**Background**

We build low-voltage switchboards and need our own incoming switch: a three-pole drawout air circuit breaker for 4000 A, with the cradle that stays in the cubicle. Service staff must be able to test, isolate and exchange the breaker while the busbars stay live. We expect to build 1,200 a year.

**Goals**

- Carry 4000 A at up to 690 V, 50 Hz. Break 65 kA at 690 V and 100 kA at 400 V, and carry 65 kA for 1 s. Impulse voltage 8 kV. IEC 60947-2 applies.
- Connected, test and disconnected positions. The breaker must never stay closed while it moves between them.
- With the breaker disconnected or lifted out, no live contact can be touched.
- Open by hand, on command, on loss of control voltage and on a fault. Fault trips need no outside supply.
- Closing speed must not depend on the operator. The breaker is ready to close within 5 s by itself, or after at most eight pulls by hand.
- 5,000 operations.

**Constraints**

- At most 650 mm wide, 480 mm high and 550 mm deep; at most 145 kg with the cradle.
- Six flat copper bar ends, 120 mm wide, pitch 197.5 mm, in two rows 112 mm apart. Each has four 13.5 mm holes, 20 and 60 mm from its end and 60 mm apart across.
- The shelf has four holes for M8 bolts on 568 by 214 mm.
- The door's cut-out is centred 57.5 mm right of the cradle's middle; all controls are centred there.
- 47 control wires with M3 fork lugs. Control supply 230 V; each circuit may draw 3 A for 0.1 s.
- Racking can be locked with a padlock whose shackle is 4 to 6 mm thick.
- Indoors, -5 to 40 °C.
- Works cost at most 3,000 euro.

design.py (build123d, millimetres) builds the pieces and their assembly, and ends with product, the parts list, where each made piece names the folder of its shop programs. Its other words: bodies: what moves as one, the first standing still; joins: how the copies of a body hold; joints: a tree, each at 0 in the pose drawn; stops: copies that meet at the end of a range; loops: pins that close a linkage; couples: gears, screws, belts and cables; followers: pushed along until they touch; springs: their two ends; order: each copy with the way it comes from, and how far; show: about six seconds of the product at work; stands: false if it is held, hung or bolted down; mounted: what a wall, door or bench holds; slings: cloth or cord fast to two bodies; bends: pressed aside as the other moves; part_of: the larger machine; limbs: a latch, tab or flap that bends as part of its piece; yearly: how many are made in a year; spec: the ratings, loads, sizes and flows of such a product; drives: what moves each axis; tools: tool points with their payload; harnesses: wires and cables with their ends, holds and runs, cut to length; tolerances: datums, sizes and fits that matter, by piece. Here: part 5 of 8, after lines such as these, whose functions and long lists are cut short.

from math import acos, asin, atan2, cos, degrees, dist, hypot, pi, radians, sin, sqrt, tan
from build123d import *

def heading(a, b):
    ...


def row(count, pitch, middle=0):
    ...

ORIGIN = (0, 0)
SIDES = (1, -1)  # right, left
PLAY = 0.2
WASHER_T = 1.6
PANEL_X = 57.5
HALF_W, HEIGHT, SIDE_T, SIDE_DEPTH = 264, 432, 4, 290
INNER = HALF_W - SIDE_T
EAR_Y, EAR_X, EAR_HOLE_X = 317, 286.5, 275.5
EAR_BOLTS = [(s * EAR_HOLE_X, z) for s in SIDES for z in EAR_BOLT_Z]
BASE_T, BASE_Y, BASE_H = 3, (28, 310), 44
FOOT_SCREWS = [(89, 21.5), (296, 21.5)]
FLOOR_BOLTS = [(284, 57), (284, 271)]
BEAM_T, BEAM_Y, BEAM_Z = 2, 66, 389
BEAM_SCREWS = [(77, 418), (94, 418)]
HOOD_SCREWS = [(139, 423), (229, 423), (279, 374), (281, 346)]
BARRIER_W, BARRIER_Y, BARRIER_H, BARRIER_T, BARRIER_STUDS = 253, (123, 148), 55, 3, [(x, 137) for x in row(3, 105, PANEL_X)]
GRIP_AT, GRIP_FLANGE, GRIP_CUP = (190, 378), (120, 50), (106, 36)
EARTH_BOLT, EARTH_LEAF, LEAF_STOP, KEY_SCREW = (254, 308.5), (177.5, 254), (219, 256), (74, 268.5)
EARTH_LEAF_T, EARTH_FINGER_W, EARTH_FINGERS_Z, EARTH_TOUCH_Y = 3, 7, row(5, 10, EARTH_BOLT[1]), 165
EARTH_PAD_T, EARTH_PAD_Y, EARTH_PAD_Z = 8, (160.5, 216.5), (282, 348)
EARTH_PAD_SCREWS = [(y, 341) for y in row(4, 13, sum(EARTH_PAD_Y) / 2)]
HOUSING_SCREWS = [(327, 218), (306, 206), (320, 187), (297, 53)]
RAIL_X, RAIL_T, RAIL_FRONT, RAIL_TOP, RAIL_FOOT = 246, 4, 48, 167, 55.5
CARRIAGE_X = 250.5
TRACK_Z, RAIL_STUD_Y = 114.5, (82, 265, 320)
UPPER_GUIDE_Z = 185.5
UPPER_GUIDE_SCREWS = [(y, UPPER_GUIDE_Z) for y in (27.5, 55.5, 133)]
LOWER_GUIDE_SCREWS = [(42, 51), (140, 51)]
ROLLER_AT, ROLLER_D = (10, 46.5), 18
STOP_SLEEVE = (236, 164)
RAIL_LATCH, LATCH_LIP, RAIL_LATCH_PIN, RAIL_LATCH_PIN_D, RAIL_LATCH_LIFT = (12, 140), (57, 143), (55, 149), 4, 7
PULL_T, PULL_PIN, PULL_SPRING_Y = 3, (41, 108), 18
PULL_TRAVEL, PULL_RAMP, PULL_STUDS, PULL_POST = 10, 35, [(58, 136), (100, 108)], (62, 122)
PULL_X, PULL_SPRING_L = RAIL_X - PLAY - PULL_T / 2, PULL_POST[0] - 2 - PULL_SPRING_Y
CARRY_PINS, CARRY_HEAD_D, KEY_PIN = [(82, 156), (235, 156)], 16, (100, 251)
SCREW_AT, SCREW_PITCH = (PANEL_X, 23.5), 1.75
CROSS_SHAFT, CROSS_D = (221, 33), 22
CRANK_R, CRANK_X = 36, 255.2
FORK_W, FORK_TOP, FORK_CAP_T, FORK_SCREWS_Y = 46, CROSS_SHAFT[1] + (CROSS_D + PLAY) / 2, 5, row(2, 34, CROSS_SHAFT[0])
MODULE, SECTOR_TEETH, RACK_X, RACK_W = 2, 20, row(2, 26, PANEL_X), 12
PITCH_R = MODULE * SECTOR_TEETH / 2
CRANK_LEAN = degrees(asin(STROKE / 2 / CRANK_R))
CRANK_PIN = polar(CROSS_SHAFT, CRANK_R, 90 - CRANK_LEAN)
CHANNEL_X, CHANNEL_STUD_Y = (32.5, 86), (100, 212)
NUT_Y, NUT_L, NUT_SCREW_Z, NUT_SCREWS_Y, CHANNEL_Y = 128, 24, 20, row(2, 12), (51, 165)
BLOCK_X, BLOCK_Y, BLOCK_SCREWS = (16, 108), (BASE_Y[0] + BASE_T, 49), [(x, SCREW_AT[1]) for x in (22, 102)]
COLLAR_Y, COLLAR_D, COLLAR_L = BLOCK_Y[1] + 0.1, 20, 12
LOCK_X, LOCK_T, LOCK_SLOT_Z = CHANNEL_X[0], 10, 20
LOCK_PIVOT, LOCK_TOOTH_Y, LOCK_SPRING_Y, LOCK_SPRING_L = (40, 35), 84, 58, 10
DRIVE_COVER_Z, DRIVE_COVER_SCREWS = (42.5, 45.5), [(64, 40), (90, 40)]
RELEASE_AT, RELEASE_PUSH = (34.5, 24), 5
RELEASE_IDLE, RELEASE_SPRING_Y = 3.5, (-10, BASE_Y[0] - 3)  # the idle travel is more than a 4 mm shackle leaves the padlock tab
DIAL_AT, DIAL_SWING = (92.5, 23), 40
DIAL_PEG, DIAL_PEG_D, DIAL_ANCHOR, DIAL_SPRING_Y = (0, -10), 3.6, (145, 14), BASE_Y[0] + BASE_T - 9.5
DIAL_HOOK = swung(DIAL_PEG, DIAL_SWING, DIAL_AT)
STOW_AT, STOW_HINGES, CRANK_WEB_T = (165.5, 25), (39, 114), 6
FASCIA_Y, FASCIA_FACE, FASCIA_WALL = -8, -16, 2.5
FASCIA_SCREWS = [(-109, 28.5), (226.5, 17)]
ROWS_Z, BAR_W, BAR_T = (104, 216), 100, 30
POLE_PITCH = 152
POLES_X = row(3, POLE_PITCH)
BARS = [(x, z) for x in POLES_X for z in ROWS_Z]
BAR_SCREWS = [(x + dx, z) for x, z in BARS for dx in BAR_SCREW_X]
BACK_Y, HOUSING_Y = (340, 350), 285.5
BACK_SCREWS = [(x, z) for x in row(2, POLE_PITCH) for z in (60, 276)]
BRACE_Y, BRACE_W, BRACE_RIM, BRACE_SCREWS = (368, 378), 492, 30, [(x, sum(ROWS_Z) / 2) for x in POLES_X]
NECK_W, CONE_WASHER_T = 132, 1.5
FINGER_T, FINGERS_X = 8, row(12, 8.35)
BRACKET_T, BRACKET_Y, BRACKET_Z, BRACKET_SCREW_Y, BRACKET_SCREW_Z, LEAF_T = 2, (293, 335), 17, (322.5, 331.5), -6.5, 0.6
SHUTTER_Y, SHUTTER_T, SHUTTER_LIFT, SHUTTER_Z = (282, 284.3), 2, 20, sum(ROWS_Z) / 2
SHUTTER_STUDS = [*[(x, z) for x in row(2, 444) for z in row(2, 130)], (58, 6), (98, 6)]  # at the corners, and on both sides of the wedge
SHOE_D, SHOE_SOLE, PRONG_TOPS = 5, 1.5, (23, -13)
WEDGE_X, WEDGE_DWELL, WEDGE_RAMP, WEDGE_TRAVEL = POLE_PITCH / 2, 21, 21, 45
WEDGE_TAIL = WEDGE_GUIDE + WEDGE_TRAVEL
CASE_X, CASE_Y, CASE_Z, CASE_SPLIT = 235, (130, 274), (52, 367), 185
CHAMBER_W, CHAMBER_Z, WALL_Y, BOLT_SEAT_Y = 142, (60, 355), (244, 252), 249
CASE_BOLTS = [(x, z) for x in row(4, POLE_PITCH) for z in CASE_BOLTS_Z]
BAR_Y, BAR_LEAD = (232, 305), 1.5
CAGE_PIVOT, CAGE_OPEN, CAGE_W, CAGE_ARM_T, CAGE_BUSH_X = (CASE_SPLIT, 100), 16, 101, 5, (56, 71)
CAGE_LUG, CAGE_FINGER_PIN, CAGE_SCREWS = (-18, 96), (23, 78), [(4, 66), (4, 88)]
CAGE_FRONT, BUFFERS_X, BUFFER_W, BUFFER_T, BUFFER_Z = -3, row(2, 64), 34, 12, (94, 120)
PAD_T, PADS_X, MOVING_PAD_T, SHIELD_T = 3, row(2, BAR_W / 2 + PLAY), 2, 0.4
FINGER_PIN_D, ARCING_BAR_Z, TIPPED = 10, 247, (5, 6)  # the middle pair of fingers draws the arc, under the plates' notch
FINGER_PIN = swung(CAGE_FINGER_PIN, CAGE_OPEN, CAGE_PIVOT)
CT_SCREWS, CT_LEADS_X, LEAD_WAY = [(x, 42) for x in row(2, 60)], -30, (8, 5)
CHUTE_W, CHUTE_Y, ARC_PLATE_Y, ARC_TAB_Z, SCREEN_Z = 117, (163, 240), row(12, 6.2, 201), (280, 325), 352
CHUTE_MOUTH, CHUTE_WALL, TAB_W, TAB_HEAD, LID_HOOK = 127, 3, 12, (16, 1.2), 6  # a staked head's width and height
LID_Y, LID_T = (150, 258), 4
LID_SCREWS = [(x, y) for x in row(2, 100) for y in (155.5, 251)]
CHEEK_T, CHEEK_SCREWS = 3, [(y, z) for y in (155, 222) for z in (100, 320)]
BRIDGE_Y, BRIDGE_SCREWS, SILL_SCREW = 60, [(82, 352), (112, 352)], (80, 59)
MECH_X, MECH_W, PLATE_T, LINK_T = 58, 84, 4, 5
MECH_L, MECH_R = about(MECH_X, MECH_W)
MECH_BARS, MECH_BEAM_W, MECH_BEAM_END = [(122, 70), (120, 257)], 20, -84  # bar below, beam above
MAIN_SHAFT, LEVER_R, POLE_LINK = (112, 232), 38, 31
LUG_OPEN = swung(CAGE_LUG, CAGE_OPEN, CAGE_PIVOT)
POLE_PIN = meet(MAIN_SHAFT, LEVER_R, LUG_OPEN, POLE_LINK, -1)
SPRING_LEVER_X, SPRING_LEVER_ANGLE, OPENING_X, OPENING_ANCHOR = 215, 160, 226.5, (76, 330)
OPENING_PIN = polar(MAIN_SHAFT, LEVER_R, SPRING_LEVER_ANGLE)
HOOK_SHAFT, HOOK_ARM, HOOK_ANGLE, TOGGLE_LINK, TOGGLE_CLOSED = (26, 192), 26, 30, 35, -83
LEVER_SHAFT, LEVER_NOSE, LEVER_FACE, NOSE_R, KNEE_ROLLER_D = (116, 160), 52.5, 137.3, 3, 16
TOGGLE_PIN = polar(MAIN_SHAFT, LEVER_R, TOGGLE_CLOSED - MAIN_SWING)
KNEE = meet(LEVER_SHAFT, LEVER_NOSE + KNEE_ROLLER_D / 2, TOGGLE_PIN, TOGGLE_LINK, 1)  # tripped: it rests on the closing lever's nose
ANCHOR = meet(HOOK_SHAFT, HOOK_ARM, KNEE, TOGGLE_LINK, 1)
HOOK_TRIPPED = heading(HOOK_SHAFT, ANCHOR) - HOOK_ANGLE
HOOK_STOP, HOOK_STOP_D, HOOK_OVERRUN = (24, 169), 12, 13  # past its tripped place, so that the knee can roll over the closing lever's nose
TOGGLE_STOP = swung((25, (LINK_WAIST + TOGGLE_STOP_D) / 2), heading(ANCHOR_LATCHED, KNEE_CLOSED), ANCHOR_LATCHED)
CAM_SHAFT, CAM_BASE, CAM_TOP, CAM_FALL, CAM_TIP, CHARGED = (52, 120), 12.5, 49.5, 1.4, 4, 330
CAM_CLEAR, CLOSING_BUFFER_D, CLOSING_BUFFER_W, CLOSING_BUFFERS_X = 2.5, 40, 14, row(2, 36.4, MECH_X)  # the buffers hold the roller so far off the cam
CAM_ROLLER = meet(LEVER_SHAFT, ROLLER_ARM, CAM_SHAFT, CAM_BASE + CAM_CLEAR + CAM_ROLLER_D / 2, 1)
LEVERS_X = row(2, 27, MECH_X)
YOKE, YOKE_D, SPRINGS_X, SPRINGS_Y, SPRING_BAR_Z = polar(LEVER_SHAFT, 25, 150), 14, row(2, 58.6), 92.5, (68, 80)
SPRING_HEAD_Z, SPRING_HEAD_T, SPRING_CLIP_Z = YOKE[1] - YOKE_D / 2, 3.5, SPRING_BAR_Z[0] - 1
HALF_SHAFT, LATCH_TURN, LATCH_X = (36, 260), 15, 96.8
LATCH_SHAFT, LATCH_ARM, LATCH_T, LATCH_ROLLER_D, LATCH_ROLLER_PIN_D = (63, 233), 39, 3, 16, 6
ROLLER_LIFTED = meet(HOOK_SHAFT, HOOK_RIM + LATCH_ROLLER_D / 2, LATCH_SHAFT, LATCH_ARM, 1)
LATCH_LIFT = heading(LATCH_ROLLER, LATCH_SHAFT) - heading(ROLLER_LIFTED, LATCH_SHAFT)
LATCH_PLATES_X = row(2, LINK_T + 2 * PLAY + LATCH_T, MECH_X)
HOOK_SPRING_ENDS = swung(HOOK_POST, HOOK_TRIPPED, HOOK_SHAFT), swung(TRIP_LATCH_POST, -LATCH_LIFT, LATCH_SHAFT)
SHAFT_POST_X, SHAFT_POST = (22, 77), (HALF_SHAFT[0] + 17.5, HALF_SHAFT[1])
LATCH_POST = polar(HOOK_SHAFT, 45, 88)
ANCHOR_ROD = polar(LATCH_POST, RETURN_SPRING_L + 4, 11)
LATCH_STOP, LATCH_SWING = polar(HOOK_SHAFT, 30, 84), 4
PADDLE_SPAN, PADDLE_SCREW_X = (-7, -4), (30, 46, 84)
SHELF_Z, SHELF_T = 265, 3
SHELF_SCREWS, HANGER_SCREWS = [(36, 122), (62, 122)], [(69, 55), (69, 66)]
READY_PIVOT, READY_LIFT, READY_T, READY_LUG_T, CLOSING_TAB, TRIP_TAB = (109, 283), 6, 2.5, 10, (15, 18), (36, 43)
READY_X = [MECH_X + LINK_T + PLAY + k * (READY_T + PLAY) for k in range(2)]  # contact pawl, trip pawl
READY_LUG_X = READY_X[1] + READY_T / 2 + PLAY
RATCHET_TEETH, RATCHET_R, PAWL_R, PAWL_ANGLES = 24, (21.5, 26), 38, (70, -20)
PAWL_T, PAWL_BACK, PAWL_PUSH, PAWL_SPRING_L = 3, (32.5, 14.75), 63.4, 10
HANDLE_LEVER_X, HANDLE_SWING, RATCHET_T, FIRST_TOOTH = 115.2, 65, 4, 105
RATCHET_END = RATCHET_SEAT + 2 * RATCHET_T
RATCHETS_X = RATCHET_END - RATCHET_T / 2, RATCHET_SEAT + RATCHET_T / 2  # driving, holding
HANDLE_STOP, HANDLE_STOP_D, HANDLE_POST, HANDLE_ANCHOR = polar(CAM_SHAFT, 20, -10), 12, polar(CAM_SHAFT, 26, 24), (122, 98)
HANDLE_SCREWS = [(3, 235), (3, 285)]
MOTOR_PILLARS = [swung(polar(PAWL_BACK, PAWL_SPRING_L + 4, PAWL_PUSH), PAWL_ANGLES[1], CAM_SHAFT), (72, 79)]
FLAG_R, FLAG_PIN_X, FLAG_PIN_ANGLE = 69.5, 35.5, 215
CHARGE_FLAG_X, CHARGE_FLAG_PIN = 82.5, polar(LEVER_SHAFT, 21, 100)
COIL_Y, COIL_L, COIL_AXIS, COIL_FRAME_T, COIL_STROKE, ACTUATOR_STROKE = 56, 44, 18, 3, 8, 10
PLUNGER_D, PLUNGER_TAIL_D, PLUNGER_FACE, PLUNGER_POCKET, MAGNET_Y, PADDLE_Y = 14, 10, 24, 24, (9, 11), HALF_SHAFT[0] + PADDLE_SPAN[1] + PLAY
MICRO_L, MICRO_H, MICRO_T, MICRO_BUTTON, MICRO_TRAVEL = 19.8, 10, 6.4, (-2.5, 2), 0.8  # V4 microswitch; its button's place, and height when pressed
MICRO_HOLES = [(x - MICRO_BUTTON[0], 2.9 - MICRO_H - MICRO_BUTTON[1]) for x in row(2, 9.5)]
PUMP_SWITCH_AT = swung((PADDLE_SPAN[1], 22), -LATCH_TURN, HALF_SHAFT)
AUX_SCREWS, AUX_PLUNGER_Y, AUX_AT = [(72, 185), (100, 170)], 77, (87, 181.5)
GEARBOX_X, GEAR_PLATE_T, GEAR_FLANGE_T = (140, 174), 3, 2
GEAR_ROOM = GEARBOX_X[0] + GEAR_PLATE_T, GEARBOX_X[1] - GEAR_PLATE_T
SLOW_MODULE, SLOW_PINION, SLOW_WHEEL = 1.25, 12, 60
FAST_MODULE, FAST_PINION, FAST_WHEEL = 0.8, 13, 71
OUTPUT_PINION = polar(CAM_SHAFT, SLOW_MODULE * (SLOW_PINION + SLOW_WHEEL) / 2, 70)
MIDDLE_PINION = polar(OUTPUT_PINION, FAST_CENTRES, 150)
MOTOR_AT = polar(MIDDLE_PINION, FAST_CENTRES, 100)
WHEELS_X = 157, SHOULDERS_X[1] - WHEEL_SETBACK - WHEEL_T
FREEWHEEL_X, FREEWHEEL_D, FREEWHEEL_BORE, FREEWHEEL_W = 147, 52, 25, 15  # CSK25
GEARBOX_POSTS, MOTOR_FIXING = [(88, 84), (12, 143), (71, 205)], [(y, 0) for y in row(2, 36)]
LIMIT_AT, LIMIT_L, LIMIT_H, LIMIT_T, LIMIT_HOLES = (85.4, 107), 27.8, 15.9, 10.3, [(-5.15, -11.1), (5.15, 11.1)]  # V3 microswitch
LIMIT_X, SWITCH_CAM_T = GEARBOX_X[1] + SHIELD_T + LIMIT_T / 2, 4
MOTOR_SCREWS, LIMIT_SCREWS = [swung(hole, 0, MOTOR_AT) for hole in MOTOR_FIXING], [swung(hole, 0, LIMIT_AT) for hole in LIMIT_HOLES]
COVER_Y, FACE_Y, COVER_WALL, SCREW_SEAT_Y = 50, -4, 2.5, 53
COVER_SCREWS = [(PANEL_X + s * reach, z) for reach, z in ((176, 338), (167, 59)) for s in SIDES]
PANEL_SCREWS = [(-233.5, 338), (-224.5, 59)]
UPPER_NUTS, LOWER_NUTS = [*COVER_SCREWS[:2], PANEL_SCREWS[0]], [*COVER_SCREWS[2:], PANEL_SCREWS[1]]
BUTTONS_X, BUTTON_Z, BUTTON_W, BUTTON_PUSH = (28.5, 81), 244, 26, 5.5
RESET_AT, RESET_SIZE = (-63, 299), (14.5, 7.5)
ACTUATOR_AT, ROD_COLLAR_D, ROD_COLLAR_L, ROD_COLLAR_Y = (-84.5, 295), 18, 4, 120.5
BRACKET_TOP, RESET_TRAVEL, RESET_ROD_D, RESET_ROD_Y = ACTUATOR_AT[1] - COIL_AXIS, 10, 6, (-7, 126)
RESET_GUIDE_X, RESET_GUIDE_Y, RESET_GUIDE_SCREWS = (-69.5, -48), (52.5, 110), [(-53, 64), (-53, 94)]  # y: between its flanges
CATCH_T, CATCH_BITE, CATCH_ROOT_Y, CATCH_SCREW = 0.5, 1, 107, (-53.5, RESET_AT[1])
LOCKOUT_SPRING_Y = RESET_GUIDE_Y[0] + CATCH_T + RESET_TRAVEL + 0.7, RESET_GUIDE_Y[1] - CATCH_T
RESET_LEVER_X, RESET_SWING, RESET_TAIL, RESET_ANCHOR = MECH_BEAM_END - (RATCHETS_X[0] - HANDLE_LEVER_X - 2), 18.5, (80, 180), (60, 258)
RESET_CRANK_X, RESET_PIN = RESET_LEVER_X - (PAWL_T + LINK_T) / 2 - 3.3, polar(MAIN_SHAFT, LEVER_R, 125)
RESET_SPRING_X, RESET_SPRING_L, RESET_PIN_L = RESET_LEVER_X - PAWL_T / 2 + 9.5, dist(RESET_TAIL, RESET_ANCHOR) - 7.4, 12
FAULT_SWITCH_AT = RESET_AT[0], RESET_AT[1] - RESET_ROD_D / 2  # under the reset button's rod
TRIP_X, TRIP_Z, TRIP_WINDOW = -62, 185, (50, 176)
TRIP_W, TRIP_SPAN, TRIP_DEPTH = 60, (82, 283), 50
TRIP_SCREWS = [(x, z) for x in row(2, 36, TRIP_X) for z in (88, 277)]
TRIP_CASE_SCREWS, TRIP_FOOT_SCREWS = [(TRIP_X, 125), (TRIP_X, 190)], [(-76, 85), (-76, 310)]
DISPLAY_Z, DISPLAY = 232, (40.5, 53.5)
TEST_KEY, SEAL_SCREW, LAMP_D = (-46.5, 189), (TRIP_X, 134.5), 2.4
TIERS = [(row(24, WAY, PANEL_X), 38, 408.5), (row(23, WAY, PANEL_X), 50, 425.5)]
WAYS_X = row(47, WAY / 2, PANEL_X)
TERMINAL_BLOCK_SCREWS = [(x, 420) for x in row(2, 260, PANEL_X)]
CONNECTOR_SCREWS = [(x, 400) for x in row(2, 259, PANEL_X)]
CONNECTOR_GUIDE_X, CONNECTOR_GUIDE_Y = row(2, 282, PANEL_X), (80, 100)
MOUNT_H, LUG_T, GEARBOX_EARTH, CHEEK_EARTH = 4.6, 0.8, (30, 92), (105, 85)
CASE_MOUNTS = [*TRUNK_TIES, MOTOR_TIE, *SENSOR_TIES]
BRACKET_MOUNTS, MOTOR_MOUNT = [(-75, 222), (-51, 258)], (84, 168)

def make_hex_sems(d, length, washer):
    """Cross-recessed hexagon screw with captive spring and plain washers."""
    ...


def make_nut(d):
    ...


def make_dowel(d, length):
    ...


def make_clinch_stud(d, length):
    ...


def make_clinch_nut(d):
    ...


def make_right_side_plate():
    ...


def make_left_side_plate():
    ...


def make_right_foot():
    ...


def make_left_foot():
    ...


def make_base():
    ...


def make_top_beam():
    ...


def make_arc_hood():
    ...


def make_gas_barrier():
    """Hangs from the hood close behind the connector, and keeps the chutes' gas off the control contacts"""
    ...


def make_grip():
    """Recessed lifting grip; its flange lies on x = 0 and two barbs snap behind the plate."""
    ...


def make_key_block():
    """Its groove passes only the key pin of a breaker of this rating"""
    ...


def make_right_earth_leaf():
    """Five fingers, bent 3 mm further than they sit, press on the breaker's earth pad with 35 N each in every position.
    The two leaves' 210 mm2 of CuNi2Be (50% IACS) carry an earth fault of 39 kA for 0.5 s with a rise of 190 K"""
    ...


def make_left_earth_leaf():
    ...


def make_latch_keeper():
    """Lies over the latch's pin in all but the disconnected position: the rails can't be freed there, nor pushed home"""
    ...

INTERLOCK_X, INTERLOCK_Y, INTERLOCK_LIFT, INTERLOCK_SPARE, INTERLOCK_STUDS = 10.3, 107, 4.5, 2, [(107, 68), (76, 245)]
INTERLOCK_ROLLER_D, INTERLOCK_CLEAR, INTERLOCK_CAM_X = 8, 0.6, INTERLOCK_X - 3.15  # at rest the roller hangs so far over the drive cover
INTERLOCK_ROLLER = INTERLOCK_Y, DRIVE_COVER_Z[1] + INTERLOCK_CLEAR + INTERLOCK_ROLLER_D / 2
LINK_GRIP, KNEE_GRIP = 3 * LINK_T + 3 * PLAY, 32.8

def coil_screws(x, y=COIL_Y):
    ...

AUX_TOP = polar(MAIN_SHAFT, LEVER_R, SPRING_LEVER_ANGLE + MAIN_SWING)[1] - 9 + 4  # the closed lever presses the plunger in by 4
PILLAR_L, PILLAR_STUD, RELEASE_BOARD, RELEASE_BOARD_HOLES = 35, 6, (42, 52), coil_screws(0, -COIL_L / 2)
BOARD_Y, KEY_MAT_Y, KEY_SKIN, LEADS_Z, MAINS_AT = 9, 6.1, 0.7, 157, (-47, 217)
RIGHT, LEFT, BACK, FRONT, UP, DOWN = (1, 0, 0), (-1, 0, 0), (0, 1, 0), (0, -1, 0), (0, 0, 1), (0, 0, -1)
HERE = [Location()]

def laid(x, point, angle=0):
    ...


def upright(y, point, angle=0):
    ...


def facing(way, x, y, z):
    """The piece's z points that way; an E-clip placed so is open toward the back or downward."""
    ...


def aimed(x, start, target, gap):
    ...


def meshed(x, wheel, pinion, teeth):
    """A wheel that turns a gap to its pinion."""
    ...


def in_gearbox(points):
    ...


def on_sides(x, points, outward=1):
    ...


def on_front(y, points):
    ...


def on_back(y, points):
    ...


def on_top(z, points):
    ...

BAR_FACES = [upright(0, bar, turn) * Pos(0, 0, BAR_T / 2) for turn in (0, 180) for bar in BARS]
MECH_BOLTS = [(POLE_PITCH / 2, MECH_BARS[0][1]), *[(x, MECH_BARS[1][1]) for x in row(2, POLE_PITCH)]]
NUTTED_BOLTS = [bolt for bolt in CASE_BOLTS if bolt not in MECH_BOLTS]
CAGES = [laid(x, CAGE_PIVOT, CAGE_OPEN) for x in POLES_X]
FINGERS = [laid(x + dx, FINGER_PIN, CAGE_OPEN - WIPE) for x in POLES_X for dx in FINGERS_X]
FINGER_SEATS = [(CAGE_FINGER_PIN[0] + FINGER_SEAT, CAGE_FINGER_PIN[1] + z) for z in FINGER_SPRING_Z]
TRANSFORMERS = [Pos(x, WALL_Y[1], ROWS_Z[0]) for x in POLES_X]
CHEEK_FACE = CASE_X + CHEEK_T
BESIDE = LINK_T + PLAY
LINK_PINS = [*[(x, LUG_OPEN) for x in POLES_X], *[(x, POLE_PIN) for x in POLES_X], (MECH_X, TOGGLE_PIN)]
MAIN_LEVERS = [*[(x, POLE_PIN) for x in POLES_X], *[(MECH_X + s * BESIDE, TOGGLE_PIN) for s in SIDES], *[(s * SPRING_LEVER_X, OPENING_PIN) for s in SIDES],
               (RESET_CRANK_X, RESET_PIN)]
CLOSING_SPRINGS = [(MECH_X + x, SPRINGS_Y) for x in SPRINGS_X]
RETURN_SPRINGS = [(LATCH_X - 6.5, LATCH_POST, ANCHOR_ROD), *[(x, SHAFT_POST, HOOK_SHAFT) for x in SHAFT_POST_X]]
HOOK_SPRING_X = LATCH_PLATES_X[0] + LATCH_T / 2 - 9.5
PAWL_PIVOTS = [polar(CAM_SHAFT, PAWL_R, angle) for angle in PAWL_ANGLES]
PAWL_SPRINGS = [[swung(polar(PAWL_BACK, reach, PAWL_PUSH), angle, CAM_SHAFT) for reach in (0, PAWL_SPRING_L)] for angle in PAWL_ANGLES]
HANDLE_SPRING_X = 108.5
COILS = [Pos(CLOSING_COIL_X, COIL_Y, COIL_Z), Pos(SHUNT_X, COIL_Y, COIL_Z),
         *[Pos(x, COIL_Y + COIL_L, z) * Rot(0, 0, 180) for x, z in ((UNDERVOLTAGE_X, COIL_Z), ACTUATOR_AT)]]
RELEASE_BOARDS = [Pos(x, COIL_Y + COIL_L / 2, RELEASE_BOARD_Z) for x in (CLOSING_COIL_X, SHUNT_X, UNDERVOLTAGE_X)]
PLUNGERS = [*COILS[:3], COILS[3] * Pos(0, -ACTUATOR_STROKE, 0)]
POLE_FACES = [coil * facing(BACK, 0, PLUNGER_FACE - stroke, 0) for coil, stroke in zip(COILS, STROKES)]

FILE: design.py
BUTTONS = [(x, BUTTON_Z) for x in BUTTONS_X]
MICROSWITCHES = [Location(Plane((MECH_R + PLATE_T, *PUMP_SWITCH_AT), x_dir=UP, z_dir=RIGHT)),  # anti-pumping
                 Location(Plane((FAULT_SWITCH_AT[0], CASE_Y[0] - 2, FAULT_SWITCH_AT[1]), x_dir=RIGHT, z_dir=FRONT))]  # fault trip

CRADLE = {
    "Right side plate": [Pos(INNER, 0, 0)],
    "Left side plate": [Pos(-INNER, 0, 0)],
    "Latch keeper": [Pos(s * (INNER - 2.5), 0, 0) for s in SIDES],
    "Right foot": [Pos(HALF_W, 0, 0)],
    "Left foot": [Pos(-HALF_W, 0, 0)],
    "Base": HERE,
    "Top beam": HERE,
    "Arc hood": HERE,
    "Gas barrier": [Pos(0, 0, HEIGHT - BEAM_T)],
    "Barrier stud": [facing(DOWN, x, y, HEIGHT) for x, y in BARRIER_STUDS],
    "Barrier nut": [facing(DOWN, x, y, HEIGHT - BEAM_T - BARRIER_T) for x, y in BARRIER_STUDS],
    "Grip": [Pos(s * HALF_W, *GRIP_AT) * Rot(0, 0, 90 - 90 * s) for s in SIDES],
    "Key block": [Pos(s * INNER, KEY_SCREW[0], 0) * Rot(0, 0, 90 - 90 * s) * Pos(0, -KEY_SCREW[0], 0) for s in SIDES],
    "Right earth leaf": [Pos(INNER, 0, 0)],
    "Left earth leaf": [Pos(-INNER, 0, 0)],

    "Leaf stop": on_sides(HALF_W + 7, [LEAF_STOP], -1),
    "Foot screw": on_sides(HALF_W + 4, FOOT_SCREWS),
    "Foot nut": on_sides(INNER - BASE_T, FOOT_SCREWS, -1),
    "Fascia nut": on_back(BASE_Y[0] + BASE_T, FASCIA_SCREWS),
    "Beam nut": on_sides(INNER - BEAM_T, BEAM_SCREWS, -1),
    "Terminal block nut": on_back(BEAM_Y + BEAM_T, TERMINAL_BLOCK_SCREWS),
    "Hood nut": on_sides(INNER - BEAM_T, HOOD_SCREWS, -1),
    "Guide screw": on_sides(HALF_W, UPPER_GUIDE_SCREWS + LOWER_GUIDE_SCREWS),
    "Side screw": on_sides(HALF_W, [STOP_SLEEVE, KEY_SCREW]),
    "Leaf screw": on_sides(HALF_W, [EARTH_LEAF]),
    "Roller screw": on_sides(HALF_W, [ROLLER_AT]),
    "Top screw": on_sides(HALF_W, BEAM_SCREWS + HOOD_SCREWS),
    "Housing screw": on_sides(HALF_W, HOUSING_SCREWS),
    "Ear bolt": on_front(EAR_Y, EAR_BOLTS),
    "Ear nut": on_back(BACK_Y[1], EAR_BOLTS),
    "Earth bolt": on_sides(HALF_W, [EARTH_BOLT]),
    "Earth nut": on_sides(INNER - EARTH_LEAF_T, [EARTH_BOLT], -1),
    "Leaf nut": on_sides(INNER - EARTH_LEAF_T, [EARTH_LEAF], -1),
    "Floor bolt": on_top(4, [(s * x, y) for s in SIDES for x, y in FLOOR_BOLTS]),
    "Upper guide": [Pos(s * INNER, 0, UPPER_GUIDE_Z) * Rot(0, 90 - 90 * s, 0) * Pos(0, 0, -UPPER_GUIDE_Z) for s in SIDES],
    "Right lower guide": [Pos(INNER, 0, 0)],
    "Left lower guide": [Pos(-INNER, 0, 0)],
    "Carriage": [Pos(s * (CARRIAGE_X + RAIL_T / 2), 0, 0) for s in SIDES],
    "Stop sleeve": on_sides(INNER, [STOP_SLEEVE], -1),
    "Rail": [Pos(s * (RAIL_X + RAIL_T / 2), 0, 0) for s in SIDES],
    "Rail stud": on_sides(RAIL_X + RAIL_T, [(y, TRACK_Z) for y in RAIL_STUD_Y]),
    "Rail latch": [laid(s * (CARRIAGE_X + RAIL_T / 2), RAIL_LATCH) for s in SIDES],
    "Latch stud": on_sides(RAIL_X + RAIL_T, [RAIL_LATCH]),
    "Latch pin": on_sides(INNER - 1.2, [RAIL_LATCH_PIN], -1),
    "Right pull": [Pos(PULL_X, 0, 0)],
    "Left pull": [Pos(-PULL_X, 0, 0)],
    "Pull stud": on_sides(RAIL_X, PULL_STUDS, -1),
    "Pull pin": on_sides(RAIL_X + RAIL_T, [PULL_PIN], -1),
    "Pull post": on_sides(RAIL_X + RAIL_T, [PULL_POST], -1),
    "Pull spring": on_back(PULL_SPRING_Y, [(s * (RAIL_X - 3), PULL_POST[1]) for s in SIDES]),
    "Roller post": on_sides(INNER, [ROLLER_AT], -1),
    "Rail roller": on_sides(INNER - 10, [ROLLER_AT], -1),
    "Roller clip": on_sides(INNER - 16.2, [ROLLER_AT], -1),
    "Bearing block": HERE,
    "Buttress": [Pos(x, 0, 0) for x, _ in BLOCK_SCREWS],
    "Fork cap": [Pos(x, 0, FORK_TOP) for x, _ in BLOCK_SCREWS],
    "Fork screw": on_top(FORK_TOP + FORK_CAP_T, [(x, y) for x, _ in BLOCK_SCREWS for y in FORK_SCREWS_Y]),
    "Block screw": on_front(BASE_Y[0], BLOCK_SCREWS),
    "Racking screw": [upright(0, SCREW_AT)],
    "Thrust collar": [upright(COLLAR_Y, SCREW_AT)],
    "Collar pin": [upright(COLLAR_Y + COLLAR_L / 2, SCREW_AT) * Pos(0, 0, -COLLAR_D / 2)],
    "Index channel": HERE,
    "Notch bar": [Pos(LOCK_X, 0, 0)],
    "Racking nut": [Pos(0, NUT_Y, 0)],
    "Nut screw": [facing(way, x, NUT_Y + y, NUT_SCREW_Z) for way, x in zip((RIGHT, LEFT), CHANNEL_X[::-1]) for y in NUT_SCREWS_Y],
    "Rack": [Pos(x, CROSS_SHAFT[0], CROSS_SHAFT[1] - PITCH_R) for x in RACK_X],
    "Guide stud": on_top(BASE_T, [(PANEL_X, y) for y in CHANNEL_STUD_Y]),
    "Cross shaft": [laid(0, CROSS_SHAFT)],
    "Sector gear": [laid(x, CROSS_SHAFT) for x in RACK_X],
    "Crank arm": [laid(s * (CRANK_X + 2), CROSS_SHAFT, 90 - CRANK_LEAN) for s in SIDES],
    "Crank pin": on_sides(CRANK_X, [CRANK_PIN], -1),
    "Lock pawl": [laid(LOCK_X, LOCK_PIVOT)],
    "Lock pin": [facing(RIGHT, BLOCK_X[0], *LOCK_PIVOT)],
    "Lock spring": [Pos(LOCK_X, LOCK_SPRING_Y, DRIVE_COVER_Z[0] - LOCK_SPRING_L)],
    "Release button": [upright(0, RELEASE_AT)],
    "Release spring": on_back(RELEASE_SPRING_Y[0], [RELEASE_AT]),
    "Padlock tab": HERE,
    "Dial": [upright(0, DIAL_AT, DIAL_SWING)],
    "Dial rod": [upright(0, DIAL_AT, DIAL_SWING)],
    "Dial spring": [upright(DIAL_SPRING_Y, DIAL_HOOK, heading(DIAL_HOOK, DIAL_ANCHOR) - 90) * Pos(0, 0, 1.5)],
    "Dial post": on_front(BASE_Y[0] + BASE_T, [DIAL_ANCHOR]),
    "Drive cover": HERE,
    "Drive cover screw": on_top(DRIVE_COVER_Z[1], DRIVE_COVER_SCREWS),
    "Interlock cam": [Pos(INTERLOCK_CAM_X, INTERLOCK_Y, DRIVE_COVER_Z[1])],
    "Crank grip": [upright(STOW_HINGES[0], STOW_AT)],
    "Crank web": [upright(STOW_HINGES[0], STOW_AT)],
    "Crank shank": [upright(STOW_HINGES[1], STOW_AT)],
    "Crank hinge pin": [Pos(STOW_AT[0], y, STOW_AT[1] - 8) for y in STOW_HINGES],
    "Fascia": HERE,
    "Fascia screw": on_front(BASE_Y[0] - 3, FASCIA_SCREWS),
    "Warning label": [upright(FASCIA_FACE, RELEASE_AT)],
    "Rear housing": HERE,
    "Contact housing": HERE,
    "Back screw": on_back(BACK_Y[1], BACK_SCREWS),
    "Middle terminal": [Pos(0, 0, z) for z in ROWS_Z],
    "Outer terminal": [Pos(s * POLE_PITCH, 0, z) * Rot(0, 90 - 90 * s, 0) for s in SIDES for z in ROWS_Z],
    "Terminal bolt": on_front(BACK_Y[0] - CONE_WASHER_T, BAR_SCREWS),
    "Terminal washer": on_front(BACK_Y[0], BAR_SCREWS),
    "Terminal brace": HERE,
    "Brace screw": on_back(BRACE_Y[1], BRACE_SCREWS),
    "Bridge blade": [face * Pos(x, 0, 0) for face in BAR_FACES for x in FINGERS_X],
    "Cluster spring": BAR_FACES,
    "Cluster bracket": BAR_FACES,
    "Bracket screw": [facing((s, 0, 0), x + s * (BAR_W / 2 + BRACKET_T), y, z + dz)
                      for s in SIDES for x, z in BARS for y in BRACKET_SCREW_Y for dz in row(2, BAR_T + 2 * BRACKET_SCREW_Z)],
    "Front shutter": [Pos(0, SHUTTER_Y[0], SHUTTER_Z)],
    "Rear shutter": [Pos(0, SHUTTER_Y[1], SHUTTER_Z)],
    "Shutter shoe": [Pos(WEDGE_X, y, SHUTTER_Z + top + SHOE_D / 2) for y, top in zip(SHUTTER_Y, PRONG_TOPS)],
    "Shutter stud": on_front(HOUSING_Y, [(x, SHUTTER_Z + z) for x, z in SHUTTER_STUDS]),
    "Shutter wedge": [Pos(WEDGE_X, 0, SHUTTER_Z)],
    "Wedge spring": on_front(BACK_Y[0], [(WEDGE_X, SHUTTER_Z)]),
    "Wedge pin": [facing(RIGHT, WEDGE_X - 6, WEDGE_TAIL + 1.5, SHUTTER_Z)],
    "Terminal block": HERE,
    "Lower terminal strip": [Pos(x, 0, 0) for x in TIERS[0][0]],
    "Upper terminal strip": [Pos(x, 0, 0) for x in TIERS[1][0]],
    "Wiper": [Pos(x, 0, 0) for xs, _, _ in TIERS for x in xs],
    "Wiper shroud": HERE,
    "Terminal screw": [place for xs, y, z in TIERS for place in on_front(y, [(x, z) for x in xs])],
    "Terminal block screw": on_front(BEAM_Y - 4, TERMINAL_BLOCK_SCREWS),
    "Terminal marker": [Pos(PANEL_X, 33, 399)],
    "Connector guide": [Pos(x, sum(CONNECTOR_GUIDE_Y) / 2, 0) * Rot(0, 0, turn) for x, turn in zip(CONNECTOR_GUIDE_X, (0, 180))],
    "Connector guide screw": on_top(HEIGHT, [(x, y) for x in CONNECTOR_GUIDE_X for y in CONNECTOR_GUIDE_Y]),
}
BREAKER = {
    "Rear case": HERE,
    "Front case": HERE,
    "Buffer": [cage * Pos(x, 0, 0) for cage in CAGES for x in BUFFERS_X],
    "Case bolt": on_back(BOLT_SEAT_Y + WASHER_T, NUTTED_BOLTS),
    "Bolt washer": on_back(BOLT_SEAT_Y, CASE_BOLTS),
    "Case nut": on_front(CASE_Y[0] - WASHER_T, NUTTED_BOLTS),
    "Nut washer": on_front(CASE_Y[0], NUTTED_BOLTS),
    "Mechanism bolt": on_back(BOLT_SEAT_Y + WASHER_T, MECH_BOLTS),
    "Pole bar": [upright(0, bar) for bar in BARS],
    "Bar screw": on_back(WALL_Y[1], BAR_SCREWS),
    "Fixed pad": [Pos(x + dx, BAR_Y[0], 214) for x in POLES_X for dx in PADS_X],
    "Arc runner": [Pos(x, 0, 0) for x in POLES_X],
    "Arcing bar": [Pos(x, BAR_Y[0] - 2, ARCING_BAR_Z) for x in POLES_X],
    "Finger": FINGERS,
    "Moving pad": FINGERS,
    "Arcing tip": [finger for k, finger in enumerate(FINGERS) if k % len(FINGERS_X) in TIPPED],
    "Spring shield": [laid(x, FINGER_PIN, CAGE_OPEN) for x in POLES_X],
    "Braid": [Pos(x, 0, 0) for x in POLES_X],
    "Contact spring": [cage * facing(FRONT, x, *seat) for cage in CAGES for x in FINGERS_X for seat in FINGER_SEATS],
    "Cage block": CAGES,
    "Cage arm": [cage * Pos(s * (CAGE_W + CAGE_ARM_T) / 2, 0, 0) for cage in CAGES for s in SIDES],
    "Cage screw": [cage * place for cage in CAGES for place in on_sides(CAGE_W / 2 + CAGE_ARM_T, CAGE_SCREWS)],
    "Cage pivot": CAGES,
    "Cage bush": [cage * place for cage in CAGES for place in on_sides(0, [ORIGIN])],
    "Finger pin": [laid(x, FINGER_PIN) for x in POLES_X],
    "Pole link": [laid(x + s * BESIDE, POLE_PIN, heading(POLE_PIN, LUG_OPEN)) for x in POLES_X for s in SIDES],
    "Link pin": [laid(x, point) for x, point in LINK_PINS],
    "Link clip": [facing(RIGHT, x + LINK_GRIP / 2, *point) for x, point in LINK_PINS],
    "Transformer cup": TRANSFORMERS,
    "Transformer potting": TRANSFORMERS,
    "Sensor former": TRANSFORMERS,
    "Sensor winding": TRANSFORMERS,
    "Transformer core": TRANSFORMERS,
    "Transformer winding": TRANSFORMERS,
    "Transformer screw": [cup * place for cup in TRANSFORMERS for place in on_back(3, CT_SCREWS)],
    "Arc plate": [Pos(x, y, 0) for x in POLES_X for y in ARC_PLATE_Y],
    "Chute screen": [Pos(x, 0, SCREEN_Z) for x in POLES_X],
    "Chute cheek": [Pos(x + s * (CHUTE_W + CHUTE_WALL) / 2, 0, 0) for x in POLES_X for s in SIDES],
    "Chute lid": [Pos(x, 0, CASE_Z[1]) for x in POLES_X],
    "Lid screw": on_top(CASE_Z[1] + LID_T, [(x + dx, y) for x in POLES_X for dx, y in LID_SCREWS]),
    "Cheek": [Pos(s * (CASE_X + CHEEK_T / 2), 0, 0) for s in SIDES],
    "Cheek screw": on_sides(CHEEK_FACE, CHEEK_SCREWS),
    "Earth pad": [Pos(s * (CHEEK_FACE + EARTH_PAD_T / 2), 0, 0) for s in SIDES],
    "Pad washer": on_sides(CHEEK_FACE + EARTH_PAD_T, EARTH_PAD_SCREWS),
    "Pad screw": on_sides(CHEEK_FACE + EARTH_PAD_T + 1, EARTH_PAD_SCREWS),
    "Frame screw": on_sides(CHEEK_FACE, [*BRIDGE_SCREWS, SILL_SCREW]),
    "Bridge nut": on_sides(CASE_X - 2.5, BRIDGE_SCREWS, -1),
    "Sill nut": on_sides(CASE_X - 2.5, [SILL_SCREW], -1),
    "Cover nut": on_back(BRIDGE_Y + 2.5, UPPER_NUTS + LOWER_NUTS),
    "Earth screw": [facing(RIGHT, GEARBOX_X[1] + LUG_T, *GEARBOX_EARTH), facing(LEFT, CASE_X - LUG_T, *CHEEK_EARTH)],
    "Carrying pin": on_sides(CHEEK_FACE, CARRY_PINS[1:]),
    "Headed carrying pin": on_sides(CHEEK_FACE, CARRY_PINS[:1]),
    "Key pin": on_sides(CHEEK_FACE, [KEY_PIN]),
    "Cheek post": on_sides(CASE_X, [OPENING_ANCHOR], -1),
    "Main bush": on_sides(CHEEK_FACE, [MAIN_SHAFT]),
    "Bridge": HERE,
    "Connector post": [Pos(x, 0, 0) for x, _ in CONNECTOR_SCREWS],
    "Sill": HERE,
    "Connector": HERE,
    "Connector blade": [Pos(x, 0, 0) for x in WAYS_X],
    "Connector screw": on_front(46, CONNECTOR_SCREWS),
    "Connector marker": [Pos(PANEL_X, 46, 383.5)],
    "Main shaft": [laid(0, MAIN_SHAFT, FLAG_PIN_ANGLE)],
    "Flag pin": [laid(FLAG_PIN_X, MAIN_SHAFT, FLAG_PIN_ANGLE)],
    "Main lever": [laid(x, MAIN_SHAFT, heading(MAIN_SHAFT, pin)) for x, pin in MAIN_LEVERS],
    "Lever post": on_sides(SPRING_LEVER_X + LINK_T / 2, [OPENING_PIN]),
    "Opening spring": [aimed(s * OPENING_X, OPENING_PIN, OPENING_ANCHOR, 4) for s in SIDES],
    "Left mechanism plate": [Pos(MECH_L - PLATE_T / 2, 0, 0)],
    "Right mechanism plate": [Pos(MECH_R + PLATE_T / 2, 0, 0)],
    "Mechanism bar": [laid(0, MECH_BARS[0])],
    "Mechanism beam": [laid(0, MECH_BARS[1])],
    "Plate screw": [*[facing(RIGHT, MECH_R + PLATE_T, *point) for point in MECH_BARS], facing(LEFT, MECH_L - PLATE_T, *MECH_BARS[0])],
    "Cam bush": [Pos(MECH_X, 0, 0) * place for place in on_sides(MECH_W / 2, [CAM_SHAFT], -1)],
    "Cam shaft": [laid(0, CAM_SHAFT)],
    "Cam": [laid(MECH_X, CAM_SHAFT)],
    "Stop tooth": [laid(MECH_R - 6 - PLAY, CAM_SHAFT)],
    "Closing buffer": [laid(x, CAM_SHAFT) for x in CLOSING_BUFFERS_X],
    "Lever shaft": [laid(MECH_X, LEVER_SHAFT)],
    "Closing lever": [laid(x, LEVER_SHAFT) for x in LEVERS_X],
    "Roller pin": [laid(MECH_X, CAM_ROLLER)],
    "Cam roller": [facing(RIGHT, MECH_X - 10.8, *CAM_ROLLER)],
    "Needle bearing": [Pos(MECH_X, 0, 0) * place for place in on_sides(0.4, [CAM_ROLLER])],
    "Lever flag pin": [facing(RIGHT, LEVERS_X[1] - LINK_T / 2, *CHARGE_FLAG_PIN)],
    "Spring yoke": [laid(MECH_X, YOKE)],
    "Spring rod": on_top(SPRING_HEAD_Z, CLOSING_SPRINGS),
    "Closing spring": on_top(SPRING_BAR_Z[1], CLOSING_SPRINGS),
    "Spring bar": [Pos(MECH_X, SPRINGS_Y, 0)],
    "Spring clip": on_top(SPRING_CLIP_Z - 1, CLOSING_SPRINGS),
    "Hook shaft": [laid(0, HOOK_SHAFT)],
    "Hook stop": [laid(0, HOOK_STOP)],
    "Hook spacer": [facing(RIGHT, MECH_X + LINK_T / 2 + PLAY, *HOOK_SHAFT)],
    "Hook": [laid(MECH_X, HOOK_SHAFT, HOOK_TRIPPED)],
    "Trip latch": [laid(LATCH_PLATES_X[0], LATCH_SHAFT, -LATCH_LIFT)],
    "Latch cheek": [laid(LATCH_PLATES_X[1], LATCH_SHAFT, -LATCH_LIFT)],
    "Latch shaft": [laid(MECH_X, LATCH_SHAFT)],
    "Latch roller": [facing(RIGHT, MECH_X - LINK_T / 2, *ROLLER_LIFTED)],
    "Latch roller pin": [laid(MECH_X, ROLLER_LIFTED)],
    "Hook spring": [aimed(HOOK_SPRING_X, *HOOK_SPRING_ENDS, 2)],
    "Closing latch": [laid(LATCH_X, HOOK_SHAFT)],
    "Latch stop": [facing(LEFT, MECH_R + PLATE_T, *LATCH_STOP)],
    "Front toggle link": [laid(MECH_X + s * BESIDE, ANCHOR, heading(ANCHOR, KNEE)) for s in SIDES],
    "Rear toggle link": [laid(MECH_X, KNEE, heading(KNEE, TOGGLE_PIN))],
    "Anchor pin": [laid(MECH_X, ANCHOR)],
    "Knee pin": [laid(MECH_X, KNEE)],
    "Knee roller": [Pos(MECH_X, 0, 0) * place for place in on_sides(7.85, [KNEE])],
    "Knee clip": [facing(RIGHT, MECH_X + KNEE_GRIP / 2, *KNEE)],
    "Toggle stop": [laid(0, TOGGLE_STOP)],
    "Anchor rod": [laid(MECH_X, ANCHOR_ROD)],
    "Trip shaft": [laid(0, HALF_SHAFT)],
    "Closing shaft": [laid(0, HALF_SHAFT)],
    "Trip paddle": [laid(0, HALF_SHAFT)],
    "Closing paddle": [laid(0, HALF_SHAFT, -LATCH_TURN)],
    "Paddle screw": [laid(x, HALF_SHAFT, turn) * facing(FRONT, 0, PADDLE_SPAN[0], 0) for x, turn in zip(PADDLE_SCREW_X, (0, 0, -LATCH_TURN))],
    "Shaft post": [*on_back(HALF_SHAFT[0], [(x, HALF_SHAFT[1]) for x in (*SHAFT_POST_X, INTERLOCK_X - 0.5)]), facing(LEFT, HOOK_SPRING_X + 17.5, *HOOK_SPRING_ENDS[0])],
    "Spring post": [facing(LEFT, HOOK_SPRING_X + 9.5, *HOOK_SPRING_ENDS[1]), facing(LEFT, LATCH_X + 3, *LATCH_POST), facing(LEFT, HANDLE_LEVER_X + 2, *HANDLE_POST),
                    facing(RIGHT, MECH_R, *HANDLE_ANCHOR), facing(RIGHT, RESET_SPRING_X - 9.5, *RESET_TAIL)],
    "Return spring": [aimed(x, post, anchor, 2) for x, post, anchor in RETURN_SPRINGS],
    "Shaft hanger": [Pos(HANGER_SCREWS[0][0], 0, 0)],
    "Coil shelf": [Pos(0, 0, SHELF_Z)],
    "Shelf screw": on_top(SHELF_Z + SHELF_T, SHELF_SCREWS),
    "Hanger screw": on_top(SHELF_Z + SHELF_T, HANGER_SCREWS),
    "Pawl lug": [laid(READY_LUG_X, READY_PIVOT)],
    "Contact pawl": [laid(READY_X[0], READY_PIVOT, -READY_LIFT)],
    "Trip pawl": [laid(READY_X[1], READY_PIVOT)],
    "Lug pin": [laid(READY_LUG_X + READY_LUG_T - LINK_GRIP / 2, READY_PIVOT)],
    "Lug clip": [facing(RIGHT, READY_LUG_X + READY_LUG_T, *READY_PIVOT)],
    "Interlock slide": [Pos(INTERLOCK_X, 0, 0)],
    "Interlock stud": [facing(LEFT, MECH_L - PLATE_T, *point) for point in INTERLOCK_STUDS],
    "Interlock roller": [facing(LEFT, INTERLOCK_CAM_X + 1.5, *INTERLOCK_ROLLER)],
    "Interlock axle": [facing(LEFT, INTERLOCK_X - 1.5, *INTERLOCK_ROLLER)],
    "Contact flag": [laid(0, TOGGLE_STOP)],
    "Spring flag": [laid(0, TOGGLE_STOP)],
    "Drive ratchet": [laid(RATCHETS_X[0], CAM_SHAFT)],
    "Ratchet": [laid(RATCHETS_X[1], CAM_SHAFT)],
    "Ratchet clip": [facing(RIGHT, RATCHET_END, *CAM_SHAFT)],
    "Pawl": [laid(x, pivot, angle) for x, pivot, angle in zip(RATCHETS_X, PAWL_PIVOTS, PAWL_ANGLES)],
    "Pawl spring": [aimed(x, back, seat, 0) for x, (back, seat) in zip(RATCHETS_X, PAWL_SPRINGS)],
    "Drive pawl stud": [facing(RIGHT, HANDLE_LEVER_X + 2, *PAWL_PIVOTS[0])],
    "Holding pawl post": [facing(RIGHT, MECH_R + PLATE_T, *PAWL_PIVOTS[1])],
    "Pawl clip": [facing(RIGHT, x + PAWL_T / 2 + PLAY, *pivot) for x, pivot in zip(RATCHETS_X, PAWL_PIVOTS)],
    "Handle lever": [laid(HANDLE_LEVER_X, CAM_SHAFT)],
    "Handle": [laid(0, CAM_SHAFT)],
    "Handle screw": [facing(LEFT, HANDLE_LEVER_X - 2, *point) for point in HANDLE_SCREWS],
    "Handle stop": [facing(RIGHT, MECH_R + PLATE_T, *HANDLE_STOP)],
    "Handle spring": [aimed(HANDLE_SPRING_X, HANDLE_POST, HANDLE_ANCHOR, 2)],
    "Motor pillar": [laid(0, point, PAWL_PUSH + PAWL_ANGLES[1]) for point in MOTOR_PILLARS],
    "Inner gearbox plate": [Pos(GEARBOX_X[0] + GEAR_PLATE_T / 2, 0, 0)],
    "Outer gearbox plate": [Pos(GEARBOX_X[1] - GEAR_PLATE_T / 2, 0, 0)],
    "Gearbox post": [laid(0, point) for point in GEARBOX_POSTS],
    "Gearbox screw": [facing(RIGHT, GEARBOX_X[1], *point) for point in GEARBOX_POSTS],
    "Pillar screw": [facing(RIGHT, GEAR_ROOM[0], *point) for point in MOTOR_PILLARS],
    "Hub bush": in_gearbox([CAM_SHAFT]),
    "Pinion bush": in_gearbox([OUTPUT_PINION, MIDDLE_PINION]),
    "Drive hub": [laid(0, CAM_SHAFT)],
    "Freewheel": [facing(RIGHT, FREEWHEEL_X, *CAM_SHAFT)],
    "Output wheel": [meshed(FREEWHEEL_X + 0.6, CAM_SHAFT, OUTPUT_PINION, SLOW_WHEEL)],
    "Output pinion": [laid(0, OUTPUT_PINION, heading(OUTPUT_PINION, CAM_SHAFT))],
    "Middle pinion": [laid(0, MIDDLE_PINION, heading(MIDDLE_PINION, OUTPUT_PINION))],
    "Motor pinion": [laid(0, MOTOR_AT, heading(MOTOR_AT, MIDDLE_PINION))],
    "Reduction wheel": [meshed(WHEELS_X[0], MIDDLE_PINION, MOTOR_AT, FAST_WHEEL), meshed(WHEELS_X[1], OUTPUT_PINION, MIDDLE_PINION, FAST_WHEEL)],
    "Charging motor": [laid(GEARBOX_X[1], MOTOR_AT)],
    "Motor shaft": [laid(0, MOTOR_AT)],
    "Motor screw": [facing(LEFT, GEAR_ROOM[1], *point) for point in MOTOR_SCREWS],
    "Switch cam": [laid(LIMIT_X, CAM_SHAFT)],
    **dict.fromkeys(("Limit switch", "Limit switch lever"), [Location(Plane((GEARBOX_X[1] + SHIELD_T, *LIMIT_AT), x_dir=UP, z_dir=RIGHT))]),
    "Switch liner": [laid(GEARBOX_X[1], LIMIT_AT)],
    "Switch screw": [facing(RIGHT, LIMIT_X + LIMIT_T / 2, *point) for point in LIMIT_SCREWS],
    "Auxiliary switch": [Pos(-CASE_X, 0, 0)],
    "Auxiliary plunger": [Pos(-SPRING_LEVER_X, AUX_PLUNGER_Y, AUX_TOP)],
    "Auxiliary screw": [facing(RIGHT, 30 - CASE_X, *point) for point in AUX_SCREWS],
    "Microswitch": MICROSWITCHES,
    "Microswitch button": MICROSWITCHES,
    "Microswitch screw": [switch * place for switch in MICROSWITCHES for place in on_top(MICRO_T, MICRO_HOLES)],
    "Coil frame": COILS,
    "Bobbin": COILS,
    "Coil winding": COILS[:3],
    "Holding winding": COILS[1:3],
    "Actuator winding": COILS[3:],
    "Coil pole": COILS[:3],
    "Actuator pole": COILS[3:],
    "Actuator magnet": [COILS[3] * facing(BACK, 0, MAGNET_Y[0], 0)],
    "Pole shoe": [COILS[3] * facing(BACK, 0, MAGNET_Y[1], 0)],
    "Plunger": PLUNGERS,
    "Plunger rod": PLUNGERS,

    "Plunger clip": [plunger * facing(FRONT, 0, 0, 0) for plunger in PLUNGERS],
    "Plunger spring": POLE_FACES[:2],
    "Undervoltage spring": POLE_FACES[2:3],
    "Actuator spring": POLE_FACES[3:],
    "Board pillar": [board * place for board in RELEASE_BOARDS for place in on_top(-PILLAR_L, RELEASE_BOARD_HOLES)],
    "Release board": RELEASE_BOARDS,
    "Coil screw": [*[board * place for board in RELEASE_BOARDS for place in on_top(1.6, RELEASE_BOARD_HOLES)],
                   *[COILS[3] * place for place in on_top(COIL_FRAME_T - COIL_AXIS, coil_screws(0, 0))]],
    "Reset button": [upright(0, RESET_AT)],
    "Reset rod": [upright(0, RESET_AT)],
    "Rod collar": [*on_back(ROD_COLLAR_Y, [ACTUATOR_AT]), *on_back(PADDLE_Y + RESET_TRAVEL, [RESET_AT])],
    "Reset guide": HERE,
    "Reset catch": HERE,
    "Reset screw": [*on_top(BRACKET_TOP + 2, RESET_GUIDE_SCREWS), *on_front(LOCKOUT_SPRING_Y[1], [CATCH_SCREW])],
    "Lockout spring": on_back(LOCKOUT_SPRING_Y[0], [RESET_AT]),
    "Lockout clip": on_front(LOCKOUT_SPRING_Y[0], [RESET_AT]),
    "Reset lever": [laid(RESET_LEVER_X, MECH_BARS[1])],
    "Reset stud": [facing(LEFT, MECH_BEAM_END, *MECH_BARS[1])],
    "Reset clip": [facing(LEFT, RESET_LEVER_X - PAWL_T / 2 - PLAY, *MECH_BARS[1])],
    "Reset spring": [aimed(RESET_SPRING_X, RESET_TAIL, RESET_ANCHOR, 2)],
    "Reset pin": [laid(RESET_CRANK_X + (RESET_PIN_L - LINK_T) / 2, RESET_PIN)],
    "Trip bracket": HERE,
    "Trip bracket screw": on_front(CASE_Y[0] - 2, TRIP_FOOT_SCREWS),
    "Trip case": HERE,
    "Trip case screw": on_front(TRIP_DEPTH - 2, TRIP_CASE_SCREWS),
    "Trip case nut": on_back(TRIP_DEPTH + 2, TRIP_CASE_SCREWS),
    "Trip board": [Pos(TRIP_X, BOARD_Y + 1.6, TRIP_Z) * Rot(90, 0, 0)],
    "Display": [Pos(TRIP_X, 0, DISPLAY_Z)],
    "Keypad": HERE,
    "Test key": [upright(0, TEST_KEY)],
    "Trip face": HERE,
    "Light guide": HERE,
    "Trip face screw": on_front(1, TRIP_SCREWS),
    "Key cover": [Pos(0, FACE_Y + 1, 0)],
    "Seal screw": on_front(FACE_Y - 0.5, [SEAL_SCREW]),
    "Tie mount": [*on_front(CASE_Y[0], CASE_MOUNTS), *on_back(TRIP_DEPTH + 2, BRACKET_MOUNTS), facing(RIGHT, GEARBOX_X[1], *MOTOR_MOUNT)],
    "Front cover": HERE,
    "Left panel": HERE,
    "Cover screw": on_front(SCREW_SEAT_Y, COVER_SCREWS + PANEL_SCREWS),
    "Open button": [Pos(BUTTONS_X[0], 0, BUTTON_Z)],
    "Close button": [Pos(BUTTONS_X[1], 0, BUTTON_Z)],
    "Button spring": on_front(8, BUTTONS),
    "Button clip": on_back(10.5, BUTTONS),
    "Rating label": [Pos(185, FACE_Y, 163)],
    "Wiring label": [Pos(142, COVER_Y, 350)],
    "Frame label": [Pos(-193, COVER_Y, 338.5)],
}
PLACES = CRADLE | BREAKER


def copies(name, piece):
    return [place * piece for place in PLACES[name]]


if __name__ == "__main__":
    assembly = Compound(children=[
        *copies("Right side plate", make_right_side_plate()),  # Right side plate
        *copies("Left side plate", make_left_side_plate()),  # Left side plate
        *copies("Latch keeper", make_latch_keeper()),  # Latch keeper
        *copies("Right foot", make_right_foot()),  # Right foot
        *copies("Left foot", make_left_foot()),  # Left foot
        *copies("Base", make_base()),  # Base
        *copies("Top beam", make_top_beam()),  # Top beam
        *copies("Arc hood", make_arc_hood()),  # Arc hood
        *copies("Gas barrier", make_gas_barrier()),  # Gas barrier
        *copies("Barrier stud", make_clinch_stud(5, 12)),  # Barrier stud
        *copies("Barrier nut", make_nut(5)),  # Barrier nut
        *copies("Grip", make_grip()),  # Grip
        *copies("Key block", make_key_block()),  # Key block
        *copies("Right earth leaf", make_right_earth_leaf()),  # Right earth leaf
        *copies("Left earth leaf", make_left_earth_leaf()),  # Left earth leaf
        *copies("Leaf stop", make_dowel(6, 24)),  # Leaf stop
        *copies("Foot screw", make_hex_sems(6, 16, 12)),  # Foot screw
        *copies("Foot nut", make_clinch_nut(6)),  # Foot nut
        *copies("Fascia nut", make_clinch_nut(5)),  # Fascia nut
        *copies("Beam nut", make_clinch_nut(5)),  # Beam nut
        *copies("Terminal block nut", make_clinch_nut(5)),  # Terminal block nut
        *copies("Hood nut", make_clinch_nut(5)),  # Hood nut
        *copies("Guide screw", make_hex_sems(6, 12, 12)),  # Guide screw
        *copies("Side screw", make_hex_sems(6, 12, 12)),  # Side screw
        *copies("Leaf screw", make_hex_sems(6, 16, 12)),  # Leaf screw
        *copies("Roller screw", make_hex_sems(6, 12, 12)),  # Roller screw
        *copies("Top screw", make_hex_sems(5, 10, 10)),  # Top screw
        *copies("Housing screw", make_hex_sems(5, 16, 10)),  # Housing screw
        *copies("Ear bolt", make_hex_sems(6, 40, 15.5)),  # Ear bolt
        *copies("Ear nut", make_nut(6)),  # Ear nut
        *copies("Earth bolt", make_hex_sems(8, 20, 16)),  # Earth bolt
